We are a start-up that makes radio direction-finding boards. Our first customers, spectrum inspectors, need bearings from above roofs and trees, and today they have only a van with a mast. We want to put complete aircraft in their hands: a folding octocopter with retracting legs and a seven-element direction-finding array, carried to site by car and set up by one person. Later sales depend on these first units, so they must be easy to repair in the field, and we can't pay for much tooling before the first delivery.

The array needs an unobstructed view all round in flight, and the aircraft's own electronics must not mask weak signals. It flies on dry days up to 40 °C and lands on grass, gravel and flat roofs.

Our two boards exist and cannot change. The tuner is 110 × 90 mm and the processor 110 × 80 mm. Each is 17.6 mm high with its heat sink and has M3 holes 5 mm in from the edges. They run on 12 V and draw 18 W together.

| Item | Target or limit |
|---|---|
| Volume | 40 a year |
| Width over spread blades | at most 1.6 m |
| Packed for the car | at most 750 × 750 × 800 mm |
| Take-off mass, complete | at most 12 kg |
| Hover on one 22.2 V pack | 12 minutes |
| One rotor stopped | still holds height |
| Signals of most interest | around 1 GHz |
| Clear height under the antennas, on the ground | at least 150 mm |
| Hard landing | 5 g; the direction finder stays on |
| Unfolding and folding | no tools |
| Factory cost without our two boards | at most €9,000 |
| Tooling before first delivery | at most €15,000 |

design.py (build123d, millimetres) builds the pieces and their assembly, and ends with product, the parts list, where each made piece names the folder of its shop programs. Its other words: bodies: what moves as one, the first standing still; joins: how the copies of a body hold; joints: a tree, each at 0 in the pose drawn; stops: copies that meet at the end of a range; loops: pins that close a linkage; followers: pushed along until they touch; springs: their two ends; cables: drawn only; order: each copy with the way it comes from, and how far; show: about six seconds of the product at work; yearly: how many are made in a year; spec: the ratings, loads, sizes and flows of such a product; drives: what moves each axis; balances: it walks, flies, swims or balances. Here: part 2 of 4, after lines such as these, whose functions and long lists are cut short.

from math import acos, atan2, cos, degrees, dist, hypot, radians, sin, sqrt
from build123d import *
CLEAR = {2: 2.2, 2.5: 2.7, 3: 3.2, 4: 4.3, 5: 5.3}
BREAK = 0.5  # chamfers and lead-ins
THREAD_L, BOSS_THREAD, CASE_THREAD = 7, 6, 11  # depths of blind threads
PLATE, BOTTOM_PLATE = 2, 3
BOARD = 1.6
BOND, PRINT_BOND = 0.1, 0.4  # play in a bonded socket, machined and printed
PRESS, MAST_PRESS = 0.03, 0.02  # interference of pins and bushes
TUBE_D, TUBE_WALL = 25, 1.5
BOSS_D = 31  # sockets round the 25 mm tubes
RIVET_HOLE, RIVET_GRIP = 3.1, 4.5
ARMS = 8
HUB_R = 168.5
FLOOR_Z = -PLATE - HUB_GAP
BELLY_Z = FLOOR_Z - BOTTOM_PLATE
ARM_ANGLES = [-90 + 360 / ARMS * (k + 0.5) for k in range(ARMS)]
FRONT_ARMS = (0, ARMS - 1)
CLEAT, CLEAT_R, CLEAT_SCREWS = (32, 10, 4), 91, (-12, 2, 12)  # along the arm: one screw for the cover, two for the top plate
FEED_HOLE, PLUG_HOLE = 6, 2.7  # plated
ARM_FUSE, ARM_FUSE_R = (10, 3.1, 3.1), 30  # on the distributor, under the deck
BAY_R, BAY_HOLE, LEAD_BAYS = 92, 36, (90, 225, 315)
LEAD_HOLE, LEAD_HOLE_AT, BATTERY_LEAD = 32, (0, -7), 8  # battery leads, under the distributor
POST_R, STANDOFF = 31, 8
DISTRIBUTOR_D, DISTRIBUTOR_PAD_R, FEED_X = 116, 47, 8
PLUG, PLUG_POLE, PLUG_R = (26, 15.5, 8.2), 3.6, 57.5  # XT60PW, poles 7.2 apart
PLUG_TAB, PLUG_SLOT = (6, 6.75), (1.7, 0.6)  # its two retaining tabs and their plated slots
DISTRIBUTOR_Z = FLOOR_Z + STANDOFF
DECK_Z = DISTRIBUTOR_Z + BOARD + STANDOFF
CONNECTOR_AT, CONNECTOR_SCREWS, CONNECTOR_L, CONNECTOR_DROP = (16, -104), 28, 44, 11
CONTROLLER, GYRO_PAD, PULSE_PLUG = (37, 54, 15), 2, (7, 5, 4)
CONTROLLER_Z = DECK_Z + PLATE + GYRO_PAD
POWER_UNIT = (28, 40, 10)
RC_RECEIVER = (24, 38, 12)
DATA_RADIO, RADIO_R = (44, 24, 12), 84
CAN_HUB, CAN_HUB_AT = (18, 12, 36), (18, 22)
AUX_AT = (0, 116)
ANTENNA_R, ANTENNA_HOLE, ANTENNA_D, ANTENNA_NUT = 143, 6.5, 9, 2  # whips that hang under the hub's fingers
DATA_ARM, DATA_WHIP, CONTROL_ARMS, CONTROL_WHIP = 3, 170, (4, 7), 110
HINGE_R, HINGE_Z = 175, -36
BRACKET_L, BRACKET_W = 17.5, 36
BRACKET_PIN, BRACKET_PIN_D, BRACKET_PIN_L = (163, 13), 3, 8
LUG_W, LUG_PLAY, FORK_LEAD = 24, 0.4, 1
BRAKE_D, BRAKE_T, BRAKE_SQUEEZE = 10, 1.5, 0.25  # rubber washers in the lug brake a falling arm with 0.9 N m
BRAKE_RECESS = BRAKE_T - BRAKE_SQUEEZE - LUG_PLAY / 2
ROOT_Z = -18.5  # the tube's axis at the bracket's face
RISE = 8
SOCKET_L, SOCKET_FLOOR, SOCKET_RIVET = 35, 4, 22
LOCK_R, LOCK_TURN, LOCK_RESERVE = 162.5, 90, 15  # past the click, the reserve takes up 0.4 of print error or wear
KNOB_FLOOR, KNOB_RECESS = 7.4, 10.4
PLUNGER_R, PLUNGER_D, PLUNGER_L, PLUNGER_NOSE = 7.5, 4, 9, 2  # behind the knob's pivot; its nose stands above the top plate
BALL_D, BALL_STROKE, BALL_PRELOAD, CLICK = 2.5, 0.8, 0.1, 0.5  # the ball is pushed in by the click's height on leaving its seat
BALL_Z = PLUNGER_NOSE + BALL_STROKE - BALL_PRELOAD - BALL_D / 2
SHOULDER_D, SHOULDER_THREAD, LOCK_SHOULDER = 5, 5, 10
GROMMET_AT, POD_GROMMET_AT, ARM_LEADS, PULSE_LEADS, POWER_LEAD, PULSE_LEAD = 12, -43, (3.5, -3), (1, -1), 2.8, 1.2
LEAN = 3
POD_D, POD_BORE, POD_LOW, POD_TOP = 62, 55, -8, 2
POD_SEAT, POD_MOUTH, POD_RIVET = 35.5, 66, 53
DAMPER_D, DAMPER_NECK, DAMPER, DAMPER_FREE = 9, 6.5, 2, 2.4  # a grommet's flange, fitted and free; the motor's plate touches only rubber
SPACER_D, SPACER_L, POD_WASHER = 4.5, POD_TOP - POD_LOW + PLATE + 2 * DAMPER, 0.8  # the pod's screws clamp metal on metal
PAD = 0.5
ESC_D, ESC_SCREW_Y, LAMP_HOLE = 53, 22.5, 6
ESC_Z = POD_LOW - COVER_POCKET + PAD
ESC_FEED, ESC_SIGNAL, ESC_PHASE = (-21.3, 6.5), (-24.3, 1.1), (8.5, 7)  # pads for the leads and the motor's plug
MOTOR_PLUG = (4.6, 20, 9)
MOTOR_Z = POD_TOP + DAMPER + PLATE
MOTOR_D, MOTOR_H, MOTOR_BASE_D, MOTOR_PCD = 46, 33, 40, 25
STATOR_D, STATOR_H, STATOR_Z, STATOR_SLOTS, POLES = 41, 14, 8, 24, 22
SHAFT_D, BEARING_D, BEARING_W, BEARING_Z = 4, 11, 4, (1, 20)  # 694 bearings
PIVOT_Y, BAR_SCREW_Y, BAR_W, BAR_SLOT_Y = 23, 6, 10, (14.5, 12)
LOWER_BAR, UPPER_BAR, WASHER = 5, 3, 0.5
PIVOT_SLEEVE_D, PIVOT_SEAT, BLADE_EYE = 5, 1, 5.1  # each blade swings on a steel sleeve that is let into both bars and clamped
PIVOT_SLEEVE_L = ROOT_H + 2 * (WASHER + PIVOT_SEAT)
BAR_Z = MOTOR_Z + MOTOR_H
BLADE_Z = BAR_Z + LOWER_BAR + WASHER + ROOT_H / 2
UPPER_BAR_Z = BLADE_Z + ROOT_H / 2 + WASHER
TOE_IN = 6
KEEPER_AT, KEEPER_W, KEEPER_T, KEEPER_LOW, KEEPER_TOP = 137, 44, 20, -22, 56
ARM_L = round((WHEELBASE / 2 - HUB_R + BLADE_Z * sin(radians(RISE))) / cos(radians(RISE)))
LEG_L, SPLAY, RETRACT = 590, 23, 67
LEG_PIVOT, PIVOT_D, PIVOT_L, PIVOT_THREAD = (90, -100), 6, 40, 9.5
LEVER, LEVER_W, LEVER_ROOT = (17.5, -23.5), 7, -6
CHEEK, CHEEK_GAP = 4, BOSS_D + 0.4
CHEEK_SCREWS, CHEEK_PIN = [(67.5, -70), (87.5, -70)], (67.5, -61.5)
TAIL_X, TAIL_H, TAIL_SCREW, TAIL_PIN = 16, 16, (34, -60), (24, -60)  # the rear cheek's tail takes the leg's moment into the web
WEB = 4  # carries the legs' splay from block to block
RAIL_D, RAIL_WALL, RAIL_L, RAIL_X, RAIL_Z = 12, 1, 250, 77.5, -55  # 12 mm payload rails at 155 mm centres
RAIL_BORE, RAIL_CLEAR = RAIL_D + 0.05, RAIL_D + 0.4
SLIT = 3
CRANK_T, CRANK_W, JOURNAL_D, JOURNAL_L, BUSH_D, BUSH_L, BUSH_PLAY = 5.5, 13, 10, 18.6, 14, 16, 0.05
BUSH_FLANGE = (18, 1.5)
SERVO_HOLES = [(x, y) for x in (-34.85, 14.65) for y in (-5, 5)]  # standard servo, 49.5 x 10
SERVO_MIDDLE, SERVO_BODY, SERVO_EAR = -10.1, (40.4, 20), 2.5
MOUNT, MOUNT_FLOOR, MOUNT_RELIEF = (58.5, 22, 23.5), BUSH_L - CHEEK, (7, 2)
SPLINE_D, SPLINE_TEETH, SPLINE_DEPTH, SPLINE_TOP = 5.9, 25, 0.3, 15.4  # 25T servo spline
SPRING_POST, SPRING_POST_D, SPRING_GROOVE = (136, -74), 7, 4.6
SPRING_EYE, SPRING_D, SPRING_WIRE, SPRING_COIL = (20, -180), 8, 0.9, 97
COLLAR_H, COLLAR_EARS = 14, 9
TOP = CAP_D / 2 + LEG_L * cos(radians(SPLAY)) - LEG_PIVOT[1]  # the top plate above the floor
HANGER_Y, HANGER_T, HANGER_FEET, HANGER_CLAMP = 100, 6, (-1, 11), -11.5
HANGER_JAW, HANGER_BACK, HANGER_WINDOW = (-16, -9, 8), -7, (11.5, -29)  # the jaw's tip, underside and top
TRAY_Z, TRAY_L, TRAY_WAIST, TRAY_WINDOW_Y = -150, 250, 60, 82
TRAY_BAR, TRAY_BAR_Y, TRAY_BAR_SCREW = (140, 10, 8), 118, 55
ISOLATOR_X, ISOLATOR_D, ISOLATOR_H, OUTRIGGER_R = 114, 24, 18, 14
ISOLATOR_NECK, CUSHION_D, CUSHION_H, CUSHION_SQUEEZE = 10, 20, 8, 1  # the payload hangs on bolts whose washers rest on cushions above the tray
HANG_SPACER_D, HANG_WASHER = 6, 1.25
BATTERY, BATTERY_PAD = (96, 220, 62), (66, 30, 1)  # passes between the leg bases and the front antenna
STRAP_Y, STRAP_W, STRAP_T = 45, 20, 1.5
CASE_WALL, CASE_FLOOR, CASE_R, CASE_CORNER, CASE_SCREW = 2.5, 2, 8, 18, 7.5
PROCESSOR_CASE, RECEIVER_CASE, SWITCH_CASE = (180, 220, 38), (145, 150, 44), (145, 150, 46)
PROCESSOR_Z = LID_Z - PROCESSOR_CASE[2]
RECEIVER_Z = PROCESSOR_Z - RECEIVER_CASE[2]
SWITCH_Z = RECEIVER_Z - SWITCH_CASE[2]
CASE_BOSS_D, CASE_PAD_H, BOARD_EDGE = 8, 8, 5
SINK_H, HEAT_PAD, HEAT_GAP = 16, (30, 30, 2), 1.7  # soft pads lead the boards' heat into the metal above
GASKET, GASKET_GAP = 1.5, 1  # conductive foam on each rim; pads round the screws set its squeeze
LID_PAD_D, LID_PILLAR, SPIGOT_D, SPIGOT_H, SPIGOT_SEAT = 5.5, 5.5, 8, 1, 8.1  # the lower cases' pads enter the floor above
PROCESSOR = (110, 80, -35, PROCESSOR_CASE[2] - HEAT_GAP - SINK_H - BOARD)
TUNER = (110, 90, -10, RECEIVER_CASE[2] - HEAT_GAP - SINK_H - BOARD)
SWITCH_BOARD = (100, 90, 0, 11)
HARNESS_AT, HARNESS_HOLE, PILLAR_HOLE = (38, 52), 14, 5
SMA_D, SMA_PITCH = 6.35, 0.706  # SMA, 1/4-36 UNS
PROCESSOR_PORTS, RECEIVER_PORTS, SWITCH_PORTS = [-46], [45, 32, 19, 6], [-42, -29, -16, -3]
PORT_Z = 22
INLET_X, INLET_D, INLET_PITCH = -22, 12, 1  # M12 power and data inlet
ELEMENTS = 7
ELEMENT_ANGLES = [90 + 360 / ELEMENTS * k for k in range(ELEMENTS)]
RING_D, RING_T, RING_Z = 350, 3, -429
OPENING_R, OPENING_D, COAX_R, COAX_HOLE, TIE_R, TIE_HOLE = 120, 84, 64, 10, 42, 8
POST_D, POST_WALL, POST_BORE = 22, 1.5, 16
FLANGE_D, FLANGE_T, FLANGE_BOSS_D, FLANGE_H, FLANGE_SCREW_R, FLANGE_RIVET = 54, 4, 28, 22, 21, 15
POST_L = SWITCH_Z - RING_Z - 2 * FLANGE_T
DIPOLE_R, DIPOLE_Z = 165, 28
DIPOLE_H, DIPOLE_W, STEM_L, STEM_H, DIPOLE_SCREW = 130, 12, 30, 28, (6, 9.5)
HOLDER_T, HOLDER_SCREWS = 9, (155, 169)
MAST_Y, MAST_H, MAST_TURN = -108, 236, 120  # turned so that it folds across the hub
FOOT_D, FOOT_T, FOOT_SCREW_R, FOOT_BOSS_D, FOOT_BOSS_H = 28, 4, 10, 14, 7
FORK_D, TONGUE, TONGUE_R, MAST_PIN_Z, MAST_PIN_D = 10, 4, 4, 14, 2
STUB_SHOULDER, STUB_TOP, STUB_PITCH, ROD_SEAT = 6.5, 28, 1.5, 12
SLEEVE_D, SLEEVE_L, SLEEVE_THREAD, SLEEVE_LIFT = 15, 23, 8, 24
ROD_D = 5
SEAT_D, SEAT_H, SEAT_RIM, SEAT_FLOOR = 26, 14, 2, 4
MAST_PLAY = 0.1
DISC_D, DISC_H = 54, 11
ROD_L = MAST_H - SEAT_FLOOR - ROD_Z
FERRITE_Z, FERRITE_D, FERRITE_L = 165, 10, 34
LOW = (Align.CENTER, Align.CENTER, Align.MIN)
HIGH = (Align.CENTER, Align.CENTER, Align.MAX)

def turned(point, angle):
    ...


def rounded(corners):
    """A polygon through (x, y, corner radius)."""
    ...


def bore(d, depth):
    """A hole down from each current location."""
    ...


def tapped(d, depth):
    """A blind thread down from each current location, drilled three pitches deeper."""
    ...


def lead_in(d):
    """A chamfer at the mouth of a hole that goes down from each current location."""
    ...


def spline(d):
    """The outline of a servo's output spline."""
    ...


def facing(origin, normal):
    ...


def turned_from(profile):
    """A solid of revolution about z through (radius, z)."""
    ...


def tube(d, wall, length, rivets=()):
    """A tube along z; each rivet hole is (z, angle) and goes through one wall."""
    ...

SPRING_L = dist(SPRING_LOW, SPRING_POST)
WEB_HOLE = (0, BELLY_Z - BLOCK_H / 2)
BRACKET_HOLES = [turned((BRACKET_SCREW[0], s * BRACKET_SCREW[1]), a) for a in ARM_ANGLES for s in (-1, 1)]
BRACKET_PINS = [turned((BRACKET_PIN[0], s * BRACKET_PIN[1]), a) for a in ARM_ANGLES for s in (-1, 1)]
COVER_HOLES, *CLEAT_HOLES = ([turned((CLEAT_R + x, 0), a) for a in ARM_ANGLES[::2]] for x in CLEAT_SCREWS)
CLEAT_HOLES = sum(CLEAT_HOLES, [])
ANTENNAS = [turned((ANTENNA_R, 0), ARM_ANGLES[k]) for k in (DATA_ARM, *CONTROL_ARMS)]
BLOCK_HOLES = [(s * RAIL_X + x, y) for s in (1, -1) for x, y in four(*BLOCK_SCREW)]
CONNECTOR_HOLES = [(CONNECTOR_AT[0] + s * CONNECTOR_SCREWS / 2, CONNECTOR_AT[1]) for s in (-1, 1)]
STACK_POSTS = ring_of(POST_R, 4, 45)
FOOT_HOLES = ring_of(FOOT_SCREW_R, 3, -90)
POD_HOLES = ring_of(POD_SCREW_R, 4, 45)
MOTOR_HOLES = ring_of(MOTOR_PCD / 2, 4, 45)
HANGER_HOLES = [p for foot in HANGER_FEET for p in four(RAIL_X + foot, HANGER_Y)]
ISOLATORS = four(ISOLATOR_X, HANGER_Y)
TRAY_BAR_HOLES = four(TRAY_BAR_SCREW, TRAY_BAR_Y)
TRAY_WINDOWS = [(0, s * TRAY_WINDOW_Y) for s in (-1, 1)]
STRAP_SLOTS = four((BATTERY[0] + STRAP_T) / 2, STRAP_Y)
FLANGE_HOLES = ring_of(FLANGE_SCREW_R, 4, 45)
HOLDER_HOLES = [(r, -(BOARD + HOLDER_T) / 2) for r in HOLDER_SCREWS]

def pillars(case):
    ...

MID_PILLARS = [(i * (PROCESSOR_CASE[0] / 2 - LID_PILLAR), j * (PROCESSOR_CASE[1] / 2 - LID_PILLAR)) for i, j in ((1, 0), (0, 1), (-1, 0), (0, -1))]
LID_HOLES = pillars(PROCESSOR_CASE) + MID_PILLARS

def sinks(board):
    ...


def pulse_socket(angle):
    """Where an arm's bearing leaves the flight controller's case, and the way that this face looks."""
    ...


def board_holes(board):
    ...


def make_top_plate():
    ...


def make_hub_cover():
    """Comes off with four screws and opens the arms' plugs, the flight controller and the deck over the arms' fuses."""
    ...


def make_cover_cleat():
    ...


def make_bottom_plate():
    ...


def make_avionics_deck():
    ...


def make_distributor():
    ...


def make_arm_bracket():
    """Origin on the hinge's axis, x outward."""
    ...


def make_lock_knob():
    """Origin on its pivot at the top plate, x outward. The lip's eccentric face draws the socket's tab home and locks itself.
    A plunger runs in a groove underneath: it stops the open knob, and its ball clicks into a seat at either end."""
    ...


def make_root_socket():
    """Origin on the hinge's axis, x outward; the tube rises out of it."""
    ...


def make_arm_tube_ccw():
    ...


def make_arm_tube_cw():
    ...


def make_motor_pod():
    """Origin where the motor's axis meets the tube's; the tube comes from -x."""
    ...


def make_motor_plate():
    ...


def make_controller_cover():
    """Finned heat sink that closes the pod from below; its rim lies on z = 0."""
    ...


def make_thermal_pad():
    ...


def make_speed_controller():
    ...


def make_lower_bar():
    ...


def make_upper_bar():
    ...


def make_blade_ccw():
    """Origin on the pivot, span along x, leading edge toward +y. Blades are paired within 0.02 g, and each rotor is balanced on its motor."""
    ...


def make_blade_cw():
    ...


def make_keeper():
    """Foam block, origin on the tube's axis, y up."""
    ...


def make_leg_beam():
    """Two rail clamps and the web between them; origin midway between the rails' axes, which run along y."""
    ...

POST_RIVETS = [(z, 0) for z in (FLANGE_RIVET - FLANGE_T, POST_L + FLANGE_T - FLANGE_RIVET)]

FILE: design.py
def make_spring_collar():
    """Slit clamp on the leg; the spring hooks on its screw."""
    with BuildPart() as collar:
        with BuildSketch():
            Circle(BOSS_D / 2)
            with Locations((SPRING_EYE[0] - 2.5, 0)):
                RectangleRounded(14, COLLAR_EARS, 1.5)
            Circle(TUBE_D / 2, mode=Mode.SUBTRACT)
            Rectangle(BOSS_D, SLIT, align=(Align.MIN, Align.CENTER), mode=Mode.SUBTRACT)
        extrude(amount=COLLAR_H / 2, both=True)
        with Locations(facing((SPRING_EYE[0], COLLAR_EARS, 0), (0, 1, 0))):
            bore(CLEAR[3], 2 * COLLAR_EARS)
    return collar.part


# ---------------------------------------------------------------- payload frame
def make_rail():
    return tube(RAIL_D, RAIL_WALL, RAIL_L)


def make_hanger():
    """Flat; origin on the rail's axis, x outward, y up."""
    foot, (tip, under, top) = TRAY_Z - RAIL_Z, HANGER_JAW
    with BuildPart() as hanger:
        with BuildSketch():
            add(rounded([(tip, top, 1.5), (tip, under, 1.5), (HANGER_BACK, under, 1.5), (HANGER_BACK, foot, 0), (17, foot, 0), (17, foot + 12, 6), (30, -50, 6), (30, -10, 4), (10, top, 6)]))
            Circle(RAIL_BORE / 2, mode=Mode.SUBTRACT)
            Rectangle(20, SLIT, align=(Align.MAX, Align.CENTER), mode=Mode.SUBTRACT)
            with Locations(HANGER_WINDOW):
                RectangleRounded(25, 32, 4, mode=Mode.SUBTRACT)
            add(rounded([(-1, -51, 3.5), (-1, foot + 13, 3.5), (10, foot + 13, 3.5), (23.5, -51, 3.5)]), mode=Mode.SUBTRACT)
        extrude(amount=HANGER_T / 2, both=True)
        with Locations(*[facing((0, 0, s * HANGER_T / 2), (0, 0, s)) for s in (-1, 1)]):
            lead_in(RAIL_BORE)
        with Locations(*[facing((x, foot, 0), (0, -1, 0)) for x in HANGER_FEET]):
            tapped(3, THREAD_L)
        with Locations(facing((HANGER_CLAMP, under, 0), (0, -1, 0))):
            bore(3, top - under)
            bore(CLEAR[3], -under)
    return hanger.part


def outrigged(waist, shoulder, end):
    """A plate with an outrigger for each isolator."""
    tip, near, far = ISOLATOR_X + OUTRIGGER_R, HANGER_Y - OUTRIGGER_R, HANGER_Y + OUTRIGGER_R
    side = [(waist, near - shoulder, 6), *([(waist + shoulder, near, 6)] if shoulder else []), (tip, near, OUTRIGGER_R - 1), (tip, far, OUTRIGGER_R - 1)]
    side += [(RAIL_X + 20, far, 6), (RAIL_X, end, 6)] if end > far else []
    right = [(x, -y, r) for x, y, r in side[::-1]] + side
    return rounded(right + [(-x, y, r) for x, y, r in right[::-1]])


def make_battery_tray():
    with BuildPart() as tray:
        with BuildSketch():
            add(outrigged(TRAY_WAIST, 20, TRAY_L / 2))
            with Locations(*TRAY_WINDOWS):
                RectangleRounded(56, 40, 8, mode=Mode.SUBTRACT)
            with Locations(*STRAP_SLOTS):
                SlotOverall(STRAP_W + 5, 4, rotation=90, mode=Mode.SUBTRACT)
            with Locations(*HANGER_HOLES, *TRAY_BAR_HOLES):
                Circle(CLEAR[3] / 2, mode=Mode.SUBTRACT)
            with Locations(*ISOLATORS):
                Circle(ISOLATOR_NECK / 2, mode=Mode.SUBTRACT)
        extrude(amount=PLATE)
    return tray.part


def make_tray_bar():
    with BuildPart() as bar:
        Box(*TRAY_BAR, align=LOW)
        with Locations(*[(s * TRAY_BAR_SCREW, 0, TRAY_BAR[2]) for s in (-1, 1)]):
            bore(3, TRAY_BAR[2])
    return bar.part


# ---------------------------------------------------------------- direction finder
def make_case_lid():
    with BuildPart() as lid:
        with BuildSketch():
            add(outrigged(PROCESSOR_CASE[0] / 2, 0, 0))
            with Locations(*LID_HOLES):
                Circle(CLEAR[3] / 2, mode=Mode.SUBTRACT)
            with Locations(*ISOLATORS):
                Circle(CLEAR[4] / 2, mode=Mode.SUBTRACT)
        extrude(amount=PLATE)
    return lid.part


def case_room(case, mid_pillars=()):
    x, y = case[0] / 2 - CASE_WALL, case[1] / 2 - CASE_WALL
    right = [(x - CASE_CORNER, -y, 7), (x, CASE_CORNER - y, 7), (x, y - CASE_CORNER, 7), (x - CASE_CORNER, y, 7)]
    with BuildSketch() as room:
        add(rounded(right + [(-u, v, r) for u, v, r in right[::-1]]))
        for at in mid_pillars:
            with Locations(at):
                Circle(LID_PILLAR, mode=Mode.SUBTRACT)
            fillet([v for v in room.vertices() if abs(dist(at, (v.X, v.Y)) - LID_PILLAR) < 1e-4 and min(abs(v.X), abs(v.Y)) > 1], 7)
    return room.sketch


def shielded_case(case, board, ports, lidded=False):
    """A milled tray with pillars for its screws, four bosses for its board and SMA ports in the front wall. Rim, floor and port seats are left conductive."""
    with BuildPart() as tray:
        with BuildSketch():
            RectangleRounded(case[0], case[1], CASE_R)
        extrude(amount=case[2] - GASKET_GAP)
        with BuildSketch(Plane.XY.offset(CASE_FLOOR)):
            add(case_room(case, MID_PILLARS if lidded else ()))
        extrude(amount=case[2], mode=Mode.SUBTRACT)
        with Locations(*[(x, y, case[2] - GASKET_GAP) for x, y in (LID_HOLES if lidded else pillars(case))]):
            Cylinder((LID_PAD_D if lidded else SPIGOT_D) / 2, GASKET_GAP + (0 if lidded else SPIGOT_H), align=LOW)
        with Locations(*board_holes(board)):
            Cylinder(CASE_BOSS_D / 2, board[3], align=LOW)
            with Locations((0, 0, board[3])):
                tapped(3, BOSS_THREAD)
        with Locations(*[facing((p, -case[1] / 2, PORT_Z), (0, -1, 0)) for p in ports]):
            bore(SMA_D, CASE_WALL)
    return tray.part


def gasket(case, pads, pad_d, mid_pillars=()):
    with BuildPart() as frame:
        with BuildSketch():
            RectangleRounded(case[0], case[1], CASE_R)
            add(case_room(case, mid_pillars), mode=Mode.SUBTRACT)
            with Locations(*pads):
                Circle(pad_d / 2 + 0.1, mode=Mode.SUBTRACT)
        extrude(amount=GASKET)
    return frame.part


def make_lid_gasket():
    return gasket(PROCESSOR_CASE, LID_HOLES, LID_PAD_D, MID_PILLARS)


def make_case_gasket():
    return gasket(RECEIVER_CASE, pillars(RECEIVER_CASE), SPIGOT_D)


def make_processor_case():
    with BuildPart() as case:
        add(shielded_case(PROCESSOR_CASE, PROCESSOR, PROCESSOR_PORTS, lidded=True))
        with Locations(*[facing((x, y, 0), (0, 0, -1)) for x, y in pillars(RECEIVER_CASE)]):
            bore(SPIGOT_SEAT, SPIGOT_H)
        with Locations(*[(x, y, PROCESSOR_CASE[2]) for x, y in LID_HOLES]):
            tapped(3, THREAD_L)
        with Locations(*[(x, y, CASE_FLOOR) for x, y in pillars(RECEIVER_CASE)]):
            bore(CLEAR[4], CASE_FLOOR)
        with Locations((*HARNESS_AT, CASE_FLOOR)):
            bore(HARNESS_HOLE, CASE_FLOOR)
        with Locations(facing((INLET_X, PROCESSOR_CASE[1] / 2, PORT_Z), (0, 1, 0))):
            bore(INLET_D, CASE_WALL)
    return case.part


def make_receiver_case():
    with BuildPart() as case:
        add(shielded_case(RECEIVER_CASE, TUNER, RECEIVER_PORTS))
        with Locations(*[facing((x, y, 0), (0, 0, -1)) for x, y in pillars(RECEIVER_CASE)]):
            bore(SPIGOT_SEAT, SPIGOT_H)
            bore(PILLAR_HOLE, RECEIVER_CASE[2] + SPIGOT_H)
        with Locations((*HARNESS_AT, CASE_FLOOR)):
            bore(HARNESS_HOLE, CASE_FLOOR)
    return case.part


def make_switch_case():
    with BuildPart() as case:
        add(shielded_case(SWITCH_CASE, SWITCH_BOARD, SWITCH_PORTS))
        Cylinder(FLANGE_D / 2, CASE_PAD_H, align=LOW)  # pad for the post
        with Locations((0, 0, CASE_PAD_H)):
            bore(POST_BORE, CASE_PAD_H)
            with Locations(*FLANGE_HOLES):
                bore(3, CASE_PAD_H)
        with Locations(*[(x, y, SWITCH_CASE[2] + SPIGOT_H) for x, y in pillars(SWITCH_CASE)]):
            tapped(4, CASE_THREAD)
    return case.part


def make_switch_board():
    with BuildPart() as board:
        with BuildSketch():
            RectangleRounded(SWITCH_BOARD[0], SWITCH_BOARD[1], 3)
            Circle(POST_BORE / 2, mode=Mode.SUBTRACT)
            with Locations(*board_holes(SWITCH_BOARD)):
                Circle(CLEAR[3] / 2, mode=Mode.SUBTRACT)
        extrude(amount=BOARD)
    return board.part


def make_post_flange():
    inner, seat, boss = POST_BORE / 2, (POST_D + BOND) / 2, FLANGE_BOSS_D / 2
    with BuildPart() as flange:
        add(turned_from([(inner, 0), (FLANGE_D / 2, 0), (FLANGE_D / 2, FLANGE_T), (boss, FLANGE_T), (boss, FLANGE_H - BREAK), (boss - BREAK, FLANGE_H), (seat + BREAK, FLANGE_H),
                         (seat, FLANGE_H - BREAK), (seat, FLANGE_T), (inner, FLANGE_T)]))
        with Locations(*[(x, y, FLANGE_T) for x, y in FLANGE_HOLES]):
            bore(CLEAR[3], FLANGE_T)
        with Locations(facing((boss, 0, FLANGE_RIVET), (1, 0, 0))):
            bore(RIVET_HOLE, boss)
    return flange.part


def make_array_post():
    return tube(POST_D, POST_WALL, POST_L, POST_RIVETS)


def make_array_ring():
    with BuildPart() as ring:
        with BuildSketch():
            Circle(RING_D / 2)
            Circle(POST_BORE / 2, mode=Mode.SUBTRACT)
            with PolarLocations(OPENING_R, ELEMENTS, -90):
                Circle(OPENING_D / 2, mode=Mode.SUBTRACT)
            with PolarLocations(COAX_R, ELEMENTS, ELEMENT_ANGLES[0]):
                SlotOverall(2 * COAX_HOLE, COAX_HOLE, mode=Mode.SUBTRACT)
            with PolarLocations(TIE_R, ELEMENTS, -90):
                Circle(TIE_HOLE / 2, mode=Mode.SUBTRACT)
            with Locations(*FLANGE_HOLES, *[turned(p, a) for a in ELEMENT_ANGLES for p in HOLDER_HOLES]):
                Circle(CLEAR[3] / 2, mode=Mode.SUBTRACT)
        extrude(amount=RING_T)
    return ring.part


DIPOLE_OUTLINE = [(0, -STEM_H / 2, 1), (STEM_L - 10, -STEM_H / 2, 3), (STEM_L, -STEM_H / 2 - 6, 3), (STEM_L, -DIPOLE_H / 2, 1), (STEM_L + DIPOLE_W, -DIPOLE_H / 2, 1)]
DIPOLE_OUTLINE += [(x, -y, r) for x, y, r in DIPOLE_OUTLINE[::-1]]
DIPOLE_HOLES = [(DIPOLE_SCREW[0], s * DIPOLE_SCREW[1]) for s in (-1, 1)]


def make_dipole():
    with BuildPart() as board:
        with BuildSketch():
            add(rounded(DIPOLE_OUTLINE))
            with Locations(*DIPOLE_HOLES):
                Circle(CLEAR[2.5] / 2, mode=Mode.SUBTRACT)
        extrude(amount=BOARD)
    return board.part


def make_dipole_bracket():
    """Origin at the ring's centre, on its top face; the board lies against its +y side."""
    inner, outer, top = HOLDER_SCREWS[0] - 5, DIPOLE_R + 2 * DIPOLE_SCREW[0], DIPOLE_Z + STEM_H / 2
    with BuildPart() as bracket:
        with BuildSketch(Plane.XZ.offset(BOARD / 2)):
            add(rounded([(inner, 0, 0), (outer - 3, 0, 0), (outer, 8, 2), (outer, top, 2), (DIPOLE_R - 4, top, 2), (DIPOLE_R - 4, 12, 3), (inner, 11, 2)]))
        extrude(amount=HOLDER_T)
        with Locations(*[facing((x, y, 0), (0, 0, -1)) for x, y in HOLDER_HOLES]):
            bore(2.3, 8.5)
        with Locations(*[facing((DIPOLE_R + x, -BOARD / 2, DIPOLE_Z + z), (0, 1, 0)) for x, z in DIPOLE_HOLES]):
            bore(1.7, 7)
    return bracket.part


# ---------------------------------------------------------------- mast
def make_mast_foot():
    top, fork = MAST_PIN_Z + TONGUE_R, (FORK_D - MAST_PLAY) / 2
    with BuildPart() as foot:
        add(turned_from([(0, 0), (FOOT_D / 2, 0), (FOOT_D / 2, FOOT_T), (FOOT_BOSS_D / 2, FOOT_T), (FOOT_BOSS_D / 2, FOOT_BOSS_H), (fork, FOOT_BOSS_H), (fork, top - BREAK), (fork - BREAK, top), (0, top)]))
        with Locations((0, 0, MAST_PIN_Z - TONGUE_R)):
            Box(TONGUE + MAST_PLAY, FOOT_D, top, align=LOW, mode=Mode.SUBTRACT)
        with Locations(facing((FORK_D, 0, MAST_PIN_Z), (1, 0, 0))):
            bore(MAST_PIN_D - MAST_PRESS, 2 * FORK_D)
        with Locations(*[(x, y, FOOT_T) for x, y in FOOT_HOLES]):
            bore(3, FOOT_T)
    return foot.part


def make_mast_stub():
    """Origin on its pin; M10 outside. The tongue's square heel stops it upright"""
    r = FORK_D / 2
    with BuildPart() as stub:
        add(turned_from([(0, -TONGUE_R), (r, -TONGUE_R), (r, STUB_TOP - 2 * BREAK), (r - 2 * BREAK, STUB_TOP), (0, STUB_TOP)]))
        with Locations((0, 0, STUB_SHOULDER)):
            Box(2 * FORK_D, 2 * FORK_D, 2 * FORK_D, align=HIGH, mode=Mode.SUBTRACT)
        with BuildSketch(Plane.YZ):
            add(rounded([(-TONGUE_R, -TONGUE_R, TONGUE_R), (TONGUE_R, -TONGUE_R, 0), (TONGUE_R, STUB_SHOULDER, 0), (-TONGUE_R, STUB_SHOULDER, 0)]))
        extrude(amount=TONGUE / 2, both=True)
        with Locations(facing((FORK_D, 0, 0), (1, 0, 0))):
            bore(MAST_PIN_D + MAST_PLAY / 2, 2 * FORK_D)
        with Locations((0, 0, STUB_TOP)):
            bore(ROD_D + BOND, ROD_SEAT)
    return stub.part


def make_mast_collar():
    """Knurled sleeve, M10 in its upper end, that screws down over the fork."""
    r, plain, skirt = SLEEVE_D / 2, (FORK_D + MAST_PLAY) / 2, SLEEVE_L - SLEEVE_THREAD
    return turned_from([(plain, 0), (r - BREAK, 0), (r, BREAK), (r, SLEEVE_L - BREAK), (r - BREAK, SLEEVE_L), (FORK_D / 2, SLEEVE_L), (FORK_D / 2, skirt), (plain, skirt)])


def make_mast_rod():
    with BuildPart() as rod:
        Cylinder(ROD_D / 2, ROD_L, align=LOW)
    return rod.part


def make_mast_seat():
    """Its top face lies on z = 0."""
    with BuildPart() as seat:
        add(turned_from([(0, 0), (SEAT_D / 2, 0), (SEAT_D / 2, -SEAT_RIM), (ROD_D, -SEAT_FLOOR), (ROD_D - BREAK, -SEAT_H), (0, -SEAT_H)]))
        with Locations(facing((0, 0, -SEAT_H), (0, 0, -1))):
            bore(ROD_D + BOND, SEAT_H - SEAT_FLOOR)
    return seat.part


# ---------------------------------------------------------------- bought parts
SHOULDER_SCREWS = {5: (4, 9, 4, 3), 6: (5, 10, 4.5, 3), 8: (6, 13, 5.5, 4)}  # by shoulder: thread, head's diameter and height, key


def key_socket(across, top, depth):
    with BuildPart() as socket:
        with BuildSketch(Plane.XY.offset(top)):
            RegularPolygon(across / 2, 6, major_radius=False)
        extrude(amount=-depth)
    return socket.part


def shank(d, length):
    return [(0, -length), (0.38 * d, -length), (d / 2, 0.12 * d - length), (d / 2, 0)]


def make_cap_screw(d, length):
    head, key = {2: (3.8, 1.5), 3: (5.5, 2.5), 4: (7, 3)}[d]
    with BuildPart() as screw:
        add(turned_from([*shank(d, length), (head / 2, 0), (head / 2, 0.9 * d), (head / 2 - 0.1 * d, d), (0, d)]))
        add(key_socket(key, d, 0.55 * d), mode=Mode.SUBTRACT)
    return screw.part


def make_button_screw(d, length):
    head, high, key = {3: (5.7, 1.65, 2), 4: (7.6, 2.2, 2.5)}[d]
    with BuildPart() as screw:
        with BuildSketch(Plane.XZ):
            with BuildLine():
                Polyline((0.45 * d, high), (0, high), *shank(d, length), (head / 2, 0), (head / 2, 0.15 * high))
                RadiusArc((0.45 * d, high), (head / 2, 0.15 * high), d)
            make_face()
        revolve(axis=Axis.Z)
        add(key_socket(key, high, 0.65 * high), mode=Mode.SUBTRACT)
    return screw.part


def make_tapping_screw(d, length):
    with BuildPart() as screw:
        add(turned_from([(0, -length), (0.1 * d, -length), (d / 2, 0.8 * d - length), (d / 2, 0), (0.95 * d, 0), (0.95 * d, 0.48 * d), (0.62 * d, 0.83 * d), (0, 0.83 * d)]))
        with Locations((0, 0, 0.83 * d)):
            for turn in (0, 90):
                Box(d, 0.2 * d, 0.45 * d, rotation=(0, 0, turn), align=HIGH, mode=Mode.SUBTRACT)
    return screw.part


def make_shoulder_screw(d, length, threaded):
    """The shoulder's foot lies on z = 0; the thread is one size under the shoulder."""
    r, (size, head, high, key) = d / 2 - 0.015, SHOULDER_SCREWS[d]
    with BuildPart() as screw:
        add(turned_from([*shank(size, threaded), (r, 0), (r, length), (head / 2, length), (head / 2, length + high - 0.3), (head / 2 - 0.3, length + high), (0, length + high)]))
        add(key_socket(key, length + high, 2.5), mode=Mode.SUBTRACT)
    return screw.part


def make_sleeve(inside, outside, length):
    return tube(outside, (outside - inside) / 2, length)


def make_crank_bush():
    r, (flange, thick) = BUSH_D / 2, BUSH_FLANGE
    return turned_from([(JOURNAL_D / 2, 0), (r - 0.3, 0), (r, 0.3), (r, BUSH_L), (flange / 2, BUSH_L), (flange / 2, BUSH_L + thick), (JOURNAL_D / 2, BUSH_L + thick)])


def make_motor_damper():
    """A soft grommet; the motor plate's underside lies on z = 0."""
    inner, neck, r = SPACER_D / 2, DAMPER_NECK / 2, DAMPER_D / 2
    half = [(inner, -DAMPER_FREE), (r - BREAK, -DAMPER_FREE), (r, BREAK - DAMPER_FREE), (r, 0), (neck, 0)]
    return turned_from(half + [(x, PLATE - z) for x, z in half[::-1]])


def make_plunger():
    """Its nose lies on z = 0; the spring inside is left out"""
    with BuildPart() as plunger:
        Cylinder(PLUNGER_D / 2, PLUNGER_L, align=HIGH)
        chamfer(plunger.edges().filter_by(GeomType.CIRCLE), 0.3)
        bore(BALL_D - 0.2, 0.15)
        with Locations((0, 0, -0.15)):
            bore(BALL_D + 0.1, 0.6 * PLUNGER_L)
        with Locations((0, 0, -PLUNGER_L)):
            Box(PLUNGER_D, 0.6, 0.7, align=LOW, mode=Mode.SUBTRACT)
    return plunger.part


def make_plunger_ball():
    with BuildPart() as ball:
        Sphere(BALL_D / 2)
    return ball.part


def make_antenna_socket():
    """A bulkhead jack; its flange lies on z = 0"""
    with BuildPart() as socket:
        add(key_socket(8, 2, 2))
        Cylinder(2.5, 7, align=LOW)
        Cylinder(SMA_D / 2, BOTTOM_PLATE + ANTENNA_NUT + 5.5, align=HIGH)
    return socket.part


def make_antenna_nut():
    with BuildPart() as nut:
        add(key_socket(8, 0, ANTENNA_NUT))
        bore(SMA_D, ANTENNA_NUT)
    return nut.part


def make_whip(length):
    """It hangs down from z = 0"""
    r = ANTENNA_D / 2
    return turned_from([(SMA_D / 2, 0), (r, 0), (r, -28), (r - 1, -34), (r - 1.5, 2 - length), (r - 3, -length), (0, -length), (0, -5), (SMA_D / 2, -5)])


def make_dowel(d, length):
    return turned_from([(0, 0), (0.4 * d, 0), (d / 2, 0.1 * d), (d / 2, length - 0.1 * d), (0.4 * d, length), (0, length)])


def make_lock_nut(d):
    across, flats, high = {3: (5.5, 2.4, 4), 4: (7, 3.2, 5), 5: (8, 4.7, 6.2)}[d]
    with BuildPart() as nut:
        add(key_socket(across, flats, flats))
        Cylinder(across / 2 - 0.15, high, align=LOW)
        Cylinder(d / 2, high, align=LOW, mode=Mode.SUBTRACT)
    return nut.part


def make_standoff(stud=0):
    with BuildPart() as standoff:
        add(key_socket(5.5, STANDOFF, STANDOFF))
        with Locations((0, 0, STANDOFF)):
            bore(3, 6 if stud else STANDOFF)
        if stud:
            Cylinder(1.5, stud, align=HIGH)
    return standoff.part


def make_rivet():
    back = -RIVET_GRIP - 0.05
    return turned_from([(1, 1.3), (2, 1.1), (3.15, 0.45), (3.15, 0), (1.5, 0), (1.5, back), (2.15, back - 0.5), (2.15, back - 1.4), (1.5, back - 2.5), (0, back - 2.5), (0, 0.4), (1, 0.4)])


def make_motor_base():
    with BuildPart() as base:
        with BuildSketch():
            Circle(MOTOR_BASE_D / 2)
            with PolarLocations(MOTOR_BASE_D / 2, 4):
                Circle(7, mode=Mode.SUBTRACT)
            with Locations(*MOTOR_HOLES):
                Circle(1.5, mode=Mode.SUBTRACT)
        extrude(amount=4.5)
        top = BEARING_Z[1] + BEARING_W
        Cylinder(7.5, top, align=LOW)
        with Locations((0, 0, top)):
            bore(BEARING_D, BEARING_W)
            bore(BEARING_D - 2, top)
        Cylinder(BEARING_D / 2, BEARING_Z[0] + BEARING_W, align=LOW, mode=Mode.SUBTRACT)
    return base.part


def make_motor_stator():
    with BuildPart() as stator:  # laminated teeth
        with BuildSketch(Plane.XY.offset(STATOR_Z)):
            Circle(STATOR_D / 2)
            with PolarLocations(15.2, STATOR_SLOTS, 180 / STATOR_SLOTS):
                Trapezoid(3.2, 8.4, 82.5, rotation=90, mode=Mode.SUBTRACT)
            with PolarLocations(STATOR_D / 2, STATOR_SLOTS, 180 / STATOR_SLOTS):
                Rectangle(3, 1.2, mode=Mode.SUBTRACT)
            Circle(7.5, mode=Mode.SUBTRACT)
        extrude(amount=STATOR_H)
    return stator.part


def make_motor_windings():
    with BuildPart() as coils:  # one coil round each tooth
        with BuildSketch(Plane.XY.offset(STATOR_Z - 2.5)):
            Circle(19.2)
            Circle(11.2, mode=Mode.SUBTRACT)
            with PolarLocations(17, STATOR_SLOTS, 180 / STATOR_SLOTS):
                Rectangle(8, 0.4, mode=Mode.SUBTRACT)
        extrude(amount=STATOR_H + 5)
        add(make_motor_stator(), mode=Mode.SUBTRACT)
    return coils.part


def make_motor_bell():
    r, shaft, deck = MOTOR_D / 2, SHAFT_D / 2 - 0.01, MOTOR_H - 2
    with BuildPart() as bell:
        add(turned_from([(0, -0.5), (shaft, -0.5), (shaft, 0.4), (3.2, 0.4), (3.2, BEARING_Z[0] - 0.05), (shaft, BEARING_Z[0] - 0.05), (shaft, BEARING_Z[1] + BEARING_W + 0.05),
                         (3.2, BEARING_Z[1] + BEARING_W + 0.05), (3.2, 26), (9.5, 26), (9.5, deck - 1.5), (r - 4, deck - 1.5), (r - 4, 25.5), (r - 1, 25.5), (r - 1, 5.5), (r, 5.5),
                         (r, deck - 1), (r - 1, deck), (10, deck), (10, MOTOR_H), (shaft, MOTOR_H), (shaft, MOTOR_H + 3), (0, MOTOR_H + 3)]))
        with Locations((0, 0, STATOR_Z)):
            with PolarLocations(r - 1.45, POLES):
                Box(1.5, 4.8, STATOR_H, align=LOW)  # magnets
        with Locations((0, 0, 27.5)):
            with PolarLocations(r - 2, 12):
                Box(8, 8, 3.4, mode=Mode.SUBTRACT)  # fan vents
        with Locations(*[(0, s * BAR_SCREW_Y, MOTOR_H) for s in (-1, 1)]):
            bore(3, 5.5)
    return bell.part


def make_motor_bearing():
    inner, outer = SHAFT_D / 2, BEARING_D / 2
    face = [(inner, 0), (inner + 1.2, 0), (inner + 1.2, 0.3), (outer - 0.9, 0.3), (outer - 0.9, 0), (outer, 0)]
    return turned_from(face + [(r, BEARING_W - z) for r, z in face[::-1]])


def make_servo_case():
    """The ears' underside lies on z = 0; the output's axis is z."""
    with BuildPart() as case:
        with BuildSketch(Plane.XY.offset(-26.7)):
            with Locations((SERVO_MIDDLE, 0)):
                RectangleRounded(*SERVO_BODY, 1)
        extrude(amount=36.7)
        with BuildSketch():
            with Locations((SERVO_MIDDLE, 0)):
                RectangleRounded(54.5, SERVO_BODY[1], 1.6)
            with Locations(*SERVO_HOLES):
                Circle(2.2, mode=Mode.SUBTRACT)
        extrude(amount=SERVO_EAR)
        with Locations((0, 0, 10)):
            Cylinder(6.5, 1.6, align=LOW)
        with Locations((0, 0, 11.6)):
            bore(SPLINE_D + 0.06, 6)
    return case.part


def make_servo_output():
    with BuildPart() as output:
        with BuildSketch(Plane.XY.offset(SPLINE_TOP)):
            Polygon(*spline(SPLINE_D), align=None)
        extrude(amount=-3.6)
        with Locations((0, 0, 5.6)):
            Cylinder(SPLINE_D / 2, 6.2, align=LOW)
        with Locations((0, 0, SPLINE_TOP)):
            bore(3, 5.5)
    return output.part


def make_leg_spring():
    """Along z from the collar's screw to the post: hook, coils, wire leader, hook. The coils are drawn as one body"""
    wire, low, high = SPRING_WIRE / 2, 1.5 + SPRING_WIRE / 2 + 0.02, (SPRING_GROOVE + SPRING_WIRE) / 2 + 0.02
    start = 9
    with BuildPart() as spring:
        add(turned_from([(0, low), (wire - 0.05, low), (wire - 0.05, start - 2), (SPRING_D / 2, start), (SPRING_D / 2, start + SPRING_COIL), (wire - 0.05, start + SPRING_COIL + 3),
                         (wire - 0.05, SPRING_L - high), (0, SPRING_L - high)]))
        for z, r in ((0, low), (SPRING_L, high)):
            with Locations((0, 0, z)):
                Torus(r, wire, rotation=(90, 30, 0))
    return spring.part


def make_module(size):
    """A cased electronic unit that stands on z = 0, with a chamfer round its top."""
    with BuildPart() as module:
        with BuildSketch():
            RectangleRounded(size[0], size[1], 2.5)
        extrude(amount=size[2])
        chamfer(module.edges().group_by(Axis.Z)[-1], 0.8)
    return module.part


def make_flight_controller():
    """With a keyed plug for each arm's pulse and return"""
    with BuildPart() as unit:
        add(make_module(CONTROLLER))
        with Locations(*[pulse_socket(a) for a in ARM_ANGLES]):
            Box(*PULSE_PLUG, align=(Align.MIN, Align.CENTER, Align.CENTER))
    return unit.part


def make_pad(size):
    with BuildPart() as pad:
        Box(*size, align=LOW)
    return pad.part


def make_radio_board(board):
    """A bought board with a shield or heat sink over its parts."""
    with BuildPart() as unit:
        with BuildSketch():
            with Locations((0, board[2])):
                RectangleRounded(board[0], board[1], 3)
            with Locations(*board_holes(board)):
                Circle(CLEAR[3] / 2, mode=Mode.SUBTRACT)
        extrude(amount=BOARD)
        with Locations(*[(x, y, BOARD) for x, y in sinks(board)]):
            Box(board[0] / 2 - 14, board[1] - 20, SINK_H, align=LOW)
    return unit.part


def make_main_connector():
    """Mated anti-spark pair; its flange lies on z = 0, under the plate."""
    with BuildPart() as connector:
        Box(CONNECTOR_SCREWS + 8, 12, 6, align=HIGH)
        with Locations(*[(s * FEED_X, 0, -CONNECTOR_DROP) for s in (-1, 1)]):
            Cylinder(FEED_X + 0.5, CONNECTOR_L, rotation=(90, 0, 0))
        with Locations(*[(s * CONNECTOR_SCREWS / 2, 0, 0) for s in (-1, 1)]):
            bore(3, 5.5)
    return connector.part


def make_arm_plug():
    """Mated pair that lies on the board at z = 0; the half toward +x pulls off with the arm's leads"""
    with BuildPart() as plug:
        with BuildSketch(Plane.YZ.offset(PLUG_R)):
            with Locations((0, PLUG[2] / 2)):
                RectangleRounded(PLUG[1], PLUG[2], 1.5)
        extrude(amount=PLUG[0] / 2, both=True)
        with Locations(*[(DISTRIBUTOR_PAD_R, s * PLUG_POLE, 0) for s in (-1, 1)]):
            Cylinder(PLUG_HOLE / 2 - 0.05, BOARD + 1.5, align=HIGH)
        with Locations(*[(DISTRIBUTOR_PAD_R + PLUG_TAB[0], s * PLUG_TAB[1], BREAK) for s in (-1, 1)]):
            Box(1, 0.4, BOARD + 1.5, align=HIGH)
    return plug.part


def make_satellite_disc():
    with BuildPart() as disc:
        with BuildSketch(Plane.XZ):
            with BuildLine():
                Polyline((0, DISC_H), (0, 0), (DISC_D / 2 - 4, 0), (DISC_D / 2, 3), (DISC_D / 2, 5))
                Spline((DISC_D / 2, 5), (DISC_D / 2 - 8, DISC_H - 2), (0, DISC_H), tangents=((-0.5, 1), (-1, 0)))
            make_face()
        revolve(axis=Axis.Z)
    return disc.part


def barrel(d, high, neck=0):
    """A silicone ring for a through bolt; its neck stands in the tray."""
    r = d / 2
    with BuildPart() as ring:
        with BuildSketch(Plane.XZ):
            with BuildLine():
                Polyline((0.75 * r, high / 9), (0.75 * r, 0), (0, 0), (0, high), (0.75 * r, high), (0.75 * r, 8 * high / 9))
                ThreePointArc((0.75 * r, 8 * high / 9), (r, high / 2), (0.75 * r, high / 9))
            make_face()
        revolve(axis=Axis.Z)
        if neck:
            Cylinder(ISOLATOR_NECK / 2, high + neck, align=LOW)
        Cylinder(HANG_SPACER_D / 2, high + neck, align=LOW, mode=Mode.SUBTRACT)
    return ring.part


def make_rail_cap():
    r = RAIL_D / 2
    return turned_from([(0, 0), (r - 0.2, 0), (r - 0.2, -10), (r + 2, -10), (r + 2, 0.5), (r, 2.5), (0, 2.5)])


def make_grommet(hole, panel, lip):
    """The panel's underside lies on z = 0."""
    inner, r = hole / 2 - 1.5, hole / 2
    return turned_from([(inner, -1.5), (r + 2, -1.5), (r + 2, 0), (r, 0), (r, panel), (r + lip, panel), (r, panel + 1.5), (inner, panel + 1.5)])


def make_arm_grommet():
    """Grips the four leads at each end of the arm's tube, whose axis is x"""
    with BuildPart() as grommet:
        with BuildSketch(Plane.YZ):
            Circle(TUBE_D / 2 - TUBE_WALL + 0.3)
            for (y, z), d in ((ARM_LEADS, POWER_LEAD), (PULSE_LEADS, PULSE_LEAD)):
                with Locations((-y, z), (y, z)):
                    Circle(d / 2, mode=Mode.SUBTRACT)
        extrude(amount=2, both=True)
    return grommet.part


def make_battery():
    with BuildPart() as battery:
        Box(*BATTERY, align=LOW)
        fillet(battery.edges().filter_by(Axis.Y), 4)
    return battery.part

def make_strap():
    """Origin under the battery. The tail is pulled back through the buckle and laid on the strap."""
    under, top = PLATE + BATTERY_PAD[2], BATTERY[2] + STRAP_T
    with BuildPart() as strap:
        with BuildSketch(Plane.XZ):
            with Locations((0, (BATTERY[2] - under) / 2)):
                RectangleRounded(BATTERY[0] + 2 * STRAP_T, BATTERY[2] + under + 2 * STRAP_T, 2.5)
                RectangleRounded(BATTERY[0], BATTERY[2] + under, 1, mode=Mode.SUBTRACT)
        extrude(amount=STRAP_W / 2, both=True)
        with Locations((0, 0, top)):
            Box(BATTERY[0] - 6, STRAP_W, STRAP_T, align=LOW)
        with Locations((BATTERY[0] / 2 - 8, 0, top)):
            Box(10, STRAP_W + 5, 2 * STRAP_T, align=LOW)
    return strap.part


def make_mast_tie():
    def girth(more):
        reach = (ROD_D + FERRITE_D) / 2
        normal = degrees(acos((ROD_D - FERRITE_D) / 2 / reach))
        rod, sleeve = turned((ROD_D / 2 + more, 0), normal), turned((FERRITE_D / 2 + more, 0), normal)
        with BuildSketch() as outline:
            Circle(ROD_D / 2 + more)
            with Locations((reach, 0)):
                Circle(FERRITE_D / 2 + more)
            add(rounded([(rod[0], -rod[1], 0), (reach + sleeve[0], -sleeve[1], 0), (reach + sleeve[0], sleeve[1], 0), (*rod, 0)]))
        return outline.sketch

    with BuildPart() as tie:
        extrude(girth(0.8), amount=2.5)
        extrude(girth(0), amount=2.5, mode=Mode.SUBTRACT)
    return tie.part


def make_port(d, across):
    """A screw-in socket with its plug on; the wall's outer face is z = 0."""
    with BuildPart() as port:
        Cylinder(d / 2, CASE_WALL + 2, align=HIGH)
        add(key_socket(across, 2, 2))
        Cylinder(d / 2, 14, align=LOW)
        add(key_socket(across, 11, 6))
    return port.part


def make_dipole_connector():
    """A right-angle SMA jack with its plug on; it stands on the board at z = 0 and points to -x."""
    with BuildPart() as jack:
        Box(7, 7, 9, align=LOW)
        with Locations(facing((0, 0, 5), (-1, 0, 0))):
            Cylinder(SMA_D / 2, 20, align=LOW)
            add(key_socket(8, 15, 7))
    return jack.part


# ---------------------------------------------------------------- places
HUB = Pos(0, 0, TOP)
DOWN = Rot(180, 0, 0)
TO_X, TO_Y, TO_FRONT = Rot(0, 90, 0), Rot(-90, 0, 0), Rot(90, 0, 0)  # turn a piece's z to +x, +y, -y
EIGHT = range(ARMS)
HAND = [1 - 2 * (k % 2) for k in EIGHT]  # 1: the rotor turns anticlockwise, seen from above
STATION = [HUB * Rot(0, 0, a) for a in ARM_ANGLES]
HINGE = [at * Pos(HINGE_R, 0, HINGE_Z) for at in STATION]
LOCK = [at * Pos(LOCK_R, 0, 0) for at in STATION]
ARM = [at * Pos(HUB_R, 0, ROOT_Z) * Rot(0, -RISE, 0) for at in STATION]
POD = [at * Pos(ARM_L, 0, 0) * Rot(hand * LEAN, 0, 0) for at, hand in zip(ARM, HAND)]
MOTOR = [at * Pos(0, 0, MOTOR_Z) for at in POD]
BLADE = [[at * Pos(0, s * PIVOT_Y, BLADE_Z) * Rot(0, 0, 180 + s * TOE_IN) for s in (-1, 1)] for at in POD]
BLACK_ARMS = [k for k in EIGHT if k not in FRONT_ARMS]
PLUNGER = [at * Pos(-PLUNGER_R, 0, 0) for at in LOCK]
PIVOTS = [at * Pos(0, s * PIVOT_Y, 0) for at in POD for s in (-1, 1)]
POD_POSTS = [at * Pos(x, y, 0) for at in POD for x, y in POD_HOLES]
LEG = HUB * Pos(LEG_PIVOT[0], 0, LEG_PIVOT[1]) * Rot(0, -SPLAY, 0)
SKID = LEG * Pos(0, 0, -LEG_L)
MAST = HUB * Pos(0, MAST_Y, 0)
FOOT = MAST * Rot(0, 0, MAST_TURN)
RING = HUB * Pos(0, 0, RING_Z)
ELEMENT = [RING * Rot(0, 0, a) for a in ELEMENT_ANGLES]
DIPOLE = [at * Pos(DIPOLE_R, -BOARD / 2, DIPOLE_Z) * TO_Y for at in ELEMENT]
CHEEK_OUT = CHEEK_GAP / 2 + CHEEK
LINK_Y = LEVER_W / 2
SERVO_Y = CHEEK_OUT + MOUNT[2] + SERVO_EAR
PORTS = [(x, -case[1] / 2, z + PORT_Z) for case, z, row in ((SWITCH_CASE, SWITCH_Z, SWITCH_PORTS), (RECEIVER_CASE, RECEIVER_Z, RECEIVER_PORTS), (PROCESSOR_CASE, PROCESSOR_Z, PROCESSOR_PORTS)) for x in row]
CASE_BOARDS = [(SWITCH_BOARD, SWITCH_Z), (TUNER, RECEIVER_Z), (PROCESSOR, PROCESSOR_Z)]


def on(base, points, z):
    return [base * Pos(x, y, z) for x, y in points]


def base_at(point, y):
    """A place on the right leg base, from its x and z."""
    return HUB * Pos(point[0], y, point[1])


def both(*places, flat="y"):
    """These places on the right and then on the left, for a piece that is symmetric across its own axis named by flat."""
    def left(place):
        plane = Plane(place)
        origin, x, z = (Vector(-v.X, v.Y, v.Z) for v in (plane.origin, plane.x_dir, plane.z_dir))
        return Plane(origin, -x if flat == "x" else x, -z if flat == "z" else z).location
    return [*places, *map(left, places)]


def bearing_of(a, b):
    return degrees(atan2(b[1] - a[1], b[0] - a[0]))


def cheek_pins():
    return both(*[base_at(p, s * CHEEK_OUT) * way for p, s, way in ((CHEEK_PIN, 1, TO_FRONT), (TAIL_PIN, 1, TO_FRONT), (CHEEK_PIN, -1, TO_Y))])


def cheeks(y):
    return [at * Pos(0, 0, -CHEEK / 2) for at in both(HUB * Pos(0, y, 0) * TO_FRONT, flat="z")]


if __name__ == "__main__":
    socket, pod, upper_bar, blade_ccw, blade_cw = make_root_socket(), make_motor_pod(), make_upper_bar(), make_blade_ccw(), make_blade_cw()
    m3x6, m3x8, m3x10, m3x12 = (make_button_screw(3, length) for length in (6, 8, 10, 12))
    rivet, nut = make_rivet(), make_lock_nut(3)

    def copies(piece, places):
        return [piece.moved(place) for place in places]

    assembly = Compound(children=[
        HUB * Pos(0, 0, BELLY_Z) * make_bottom_plate(),  # Bottom plate-1
        HUB * Pos(0, 0, -PLATE) * make_top_plate(),  # Top plate-1
        HUB * Pos(0, 0, -PLATE) * make_hub_cover(),  # Hub cover-1
        *copies(make_cover_cleat(), [at * Pos(CLEAT_R, 0, -PLATE) for at in STATION[::2]]),  # Cover cleat
        *copies(m3x6, on(HUB, CLEAT_HOLES, 0)),  # Cleat screw
        *copies(m3x6, on(HUB, COVER_HOLES, 0)),  # Cover screw
        *copies(make_arm_bracket(), HINGE),  # Arm bracket
        *copies(make_dowel(BRACKET_PIN_D, BRACKET_PIN_L), on(HUB, BRACKET_PINS, BELLY_Z + BREAK)),  # Bracket pin
        *copies(m3x8, [at * DOWN for at in on(HUB, BRACKET_HOLES, BELLY_Z)] + on(HUB, BRACKET_HOLES, 0)),  # Bracket screw
        *copies(make_standoff(), on(HUB, STACK_POSTS, FLOOR_Z)),  # Lower standoff
        *copies(make_standoff(6), on(HUB, STACK_POSTS, DISTRIBUTOR_Z + BOARD)),  # Upper standoff
        *copies(m3x6, [at * DOWN for at in on(HUB, STACK_POSTS, BELLY_Z)] + on(HUB, STACK_POSTS, DECK_Z + PLATE)),  # Standoff screw
        HUB * Pos(0, 0, DISTRIBUTOR_Z) * make_distributor(),  # Distributor-1
        *copies(make_arm_plug(), [at * Pos(0, 0, DISTRIBUTOR_Z + BOARD) for at in STATION]),  # Arm plug
        *copies(make_pad(ARM_FUSE), [at * Pos(ARM_FUSE_R, 0, DISTRIBUTOR_Z + BOARD) for at in STATION]),  # Arm fuse
        HUB * Pos(*LEAD_HOLE_AT, BELLY_Z) * make_grommet(LEAD_HOLE, BOTTOM_PLATE, 2),  # Lead grommet-1
        HUB * Pos(0, 0, DECK_Z) * make_avionics_deck(),  # Avionics deck-1
        HUB * Pos(0, 0, DECK_Z + PLATE) * make_pad((CONTROLLER[0] - 5, CONTROLLER[1] - 14, GYRO_PAD)),  # Gyro pad-1
        HUB * Pos(0, 0, CONTROLLER_Z) * make_flight_controller(),  # Flight controller-1
        HUB * Rot(0, 0, 45) * Pos(BAY_R, 0, FLOOR_Z) * make_module(POWER_UNIT),  # Power unit-1
        HUB * Rot(0, 0, 135) * Pos(BAY_R, 0, FLOOR_Z) * make_module(RC_RECEIVER),  # Control receiver-1
        HUB * Pos(0, -RADIO_R, FLOOR_Z) * make_module(DATA_RADIO),  # Data radio-1
        HUB * Pos(*CAN_HUB_AT, 0) * make_module(CAN_HUB),  # Bus hub-1
        HUB * Pos(*CONNECTOR_AT, BELLY_Z) * make_main_connector(),  # Main connector-1
        *copies(m3x8, on(HUB, CONNECTOR_HOLES, FLOOR_Z)),  # Connector screw
        HUB * Pos(*AUX_AT, BELLY_Z) * DOWN * make_module((16, 22, 9)),  # Payload connector-1
        *copies(make_antenna_socket(), on(HUB, ANTENNAS, FLOOR_Z)),  # Antenna socket
        *copies(make_antenna_nut(), on(HUB, ANTENNAS, BELLY_Z)),  # Antenna nut
        *copies(make_whip(DATA_WHIP), on(HUB, ANTENNAS[:1], BELLY_Z - ANTENNA_NUT - BREAK)),  # Data antenna
        *copies(make_whip(CONTROL_WHIP), on(HUB, ANTENNAS[1:], BELLY_Z - ANTENNA_NUT - BREAK)),  # Control antenna

        *copies(make_lock_knob(), LOCK),  # Lock knob
        *copies(make_sleeve(5.3, 10, 0.5), [at * Pos(0, 0, KNOB_FLOOR + 0.05) for at in LOCK]),  # Lock washer
        *copies(make_shoulder_screw(SHOULDER_D, LOCK_SHOULDER, SHOULDER_THREAD), [at * Pos(0, 0, -PLATE) for at in LOCK]),  # Lock screw
        *copies(make_plunger(), [at * Pos(0, 0, PLUNGER_NOSE) for at in PLUNGER]),  # Lock plunger
        *copies(make_plunger_ball(), [at * Pos(0, 0, BALL_Z) for at in PLUNGER]),  # Plunger ball
        *copies(make_cap_screw(4, 35), [at * Pos(0, -BRACKET_W / 2, 0) * TO_FRONT for at in HINGE]),  # Hinge screw
        *copies(make_sleeve(CLEAR[4], BRAKE_D, BRAKE_T), [at * way * Pos(0, 0, LUG_W / 2 - BRAKE_RECESS) for at in HINGE for way in (TO_Y, TO_FRONT)]),  # Hinge washer

        *copies(socket, [HINGE[k] for k in BLACK_ARMS]),  # Root socket
        *copies(socket, [HINGE[k] for k in FRONT_ARMS]),  # Front root socket
        *copies(make_arm_tube_ccw(), [at * Pos(SOCKET_FLOOR, 0, 0) * TO_X for at in ARM[0::2]]),  # Arm tube CCW
        *copies(make_arm_tube_cw(), [at * Pos(SOCKET_FLOOR, 0, 0) * TO_X for at in ARM[1::2]]),  # Arm tube CW
        *copies(make_arm_grommet(), [at for k in EIGHT for at in (ARM[k] * Pos(GROMMET_AT, 0, 0), POD[k] * Pos(POD_GROMMET_AT, 0, 0))]),  # Arm grommet
        *copies(pod, [POD[k] for k in BLACK_ARMS]),  # Motor pod
        *copies(pod, [POD[k] for k in FRONT_ARMS]),  # Front motor pod
        *copies(rivet, [at * way * Pos(0, 0, BOSS_D / 2) for k in EIGHT for at in (ARM[k] * Pos(SOCKET_RIVET, 0, 0), POD[k] * Pos(-POD_RIVET, 0, 0)) for way in (TO_Y, TO_FRONT)]),  # Arm rivet
        *copies(make_controller_cover(), [at * Pos(0, 0, POD_LOW) for at in POD]),  # Controller cover
        *copies(make_thermal_pad(), [at * Pos(0, 0, ESC_Z - PAD) for at in POD]),  # Thermal pad
        *copies(make_speed_controller(), [at * Pos(0, 0, ESC_Z) for at in POD]),  # Speed controller
        *copies(make_cap_screw(2, 6), [at * Pos(0, s * ESC_SCREW_Y, ESC_Z + BOARD) for at in POD for s in (-1, 1)]),  # Controller screw
        *copies(make_pad(MOTOR_PLUG), [at * Pos(ESC_PHASE[0], 0, ESC_Z + BOARD) for at in POD]),  # Motor plug
        *copies(make_motor_damper(), [at * Pos(0, 0, MOTOR_Z - PLATE) for at in POD_POSTS]),  # Motor damper
        *copies(make_sleeve(CLEAR[3], SPACER_D, SPACER_L), [at * Pos(0, 0, POD_LOW) for at in POD_POSTS]),  # Pod spacer
        *copies(make_sleeve(CLEAR[3], DAMPER_D, POD_WASHER), [at * Pos(0, 0, POD_LOW + SPACER_L) for at in POD_POSTS]),  # Pod washer
        *copies(make_motor_plate(), [at * Pos(0, 0, -PLATE) for at in MOTOR]),  # Motor plate
        *copies(make_button_screw(3, 22), [at * Pos(0, 0, POD_LOW + SPACER_L + POD_WASHER) for at in POD_POSTS]),  # Pod screw
        *copies(m3x6, [p * DOWN for at in MOTOR for p in on(at, MOTOR_HOLES, -PLATE)]),  # Motor screw
        *copies(make_motor_base(), MOTOR),  # Motor base
        *copies(make_motor_stator(), MOTOR),  # Motor stator
        *copies(make_motor_windings(), MOTOR),  # Motor windings
        *copies(make_motor_bearing(), [at * Pos(0, 0, z) for at in MOTOR for z in BEARING_Z]),  # Motor bearing
        *copies(make_motor_bell(), MOTOR),  # Motor bell
        *copies(make_lower_bar(), [at * Pos(0, 0, BAR_Z) for at in POD]),  # Lower bar
        *copies(m3x10, [at * Pos(0, s * BAR_SCREW_Y, BAR_Z + LOWER_BAR) for at in POD for s in (-1, 1)]),  # Bar screw
        *copies(blade_ccw, [at for pair in BLADE[0::2] for at in pair]),  # Blade CCW
        *copies(blade_cw, [at for pair in BLADE[1::2] for at in pair]),  # Blade CW
        *copies(make_sleeve(CLEAR[3], PIVOT_SLEEVE_D, PIVOT_SLEEVE_L), [at * Pos(0, 0, BLADE_Z - PIVOT_SLEEVE_L / 2) for at in PIVOTS]),  # Blade sleeve
        *copies(make_sleeve(CLEAR[5], BAR_W, WASHER), [at * Pos(0, 0, BAR_Z + LOWER_BAR) for at in PIVOTS]),  # Blade washer
        *copies(make_sleeve(CLEAR[5], BAR_W, WASHER), [at * Pos(0, 0, UPPER_BAR_Z - WASHER) for at in PIVOTS]),  # Blade spring
        *copies(upper_bar, [POD[k] * Pos(0, 0, UPPER_BAR_Z) for k in BLACK_ARMS]),  # Upper bar
        *copies(upper_bar, [POD[k] * Pos(0, 0, UPPER_BAR_Z) for k in FRONT_ARMS]),  # Front upper bar
        *copies(make_button_screw(3, 14), [at * Pos(0, 0, UPPER_BAR_Z + UPPER_BAR) for at in PIVOTS]),  # Blade screw
        *copies(make_keeper(), [at * Plane.YZ.offset(-KEEPER_AT - KEEPER_T / 2).location for at in POD]),  # Keeper

        base_at((0, RAIL_Z), 0) * make_leg_beam(),  # Leg beam-1
        base_at(WEB_HOLE, CHEEK_GAP / 2 - WEB) * TO_Y * make_grommet(HARNESS_HOLE, WEB, 2),  # Beam grommet-1
        *copies(m3x8, on(HUB, BLOCK_HOLES, FLOOR_Z)),  # Block screw
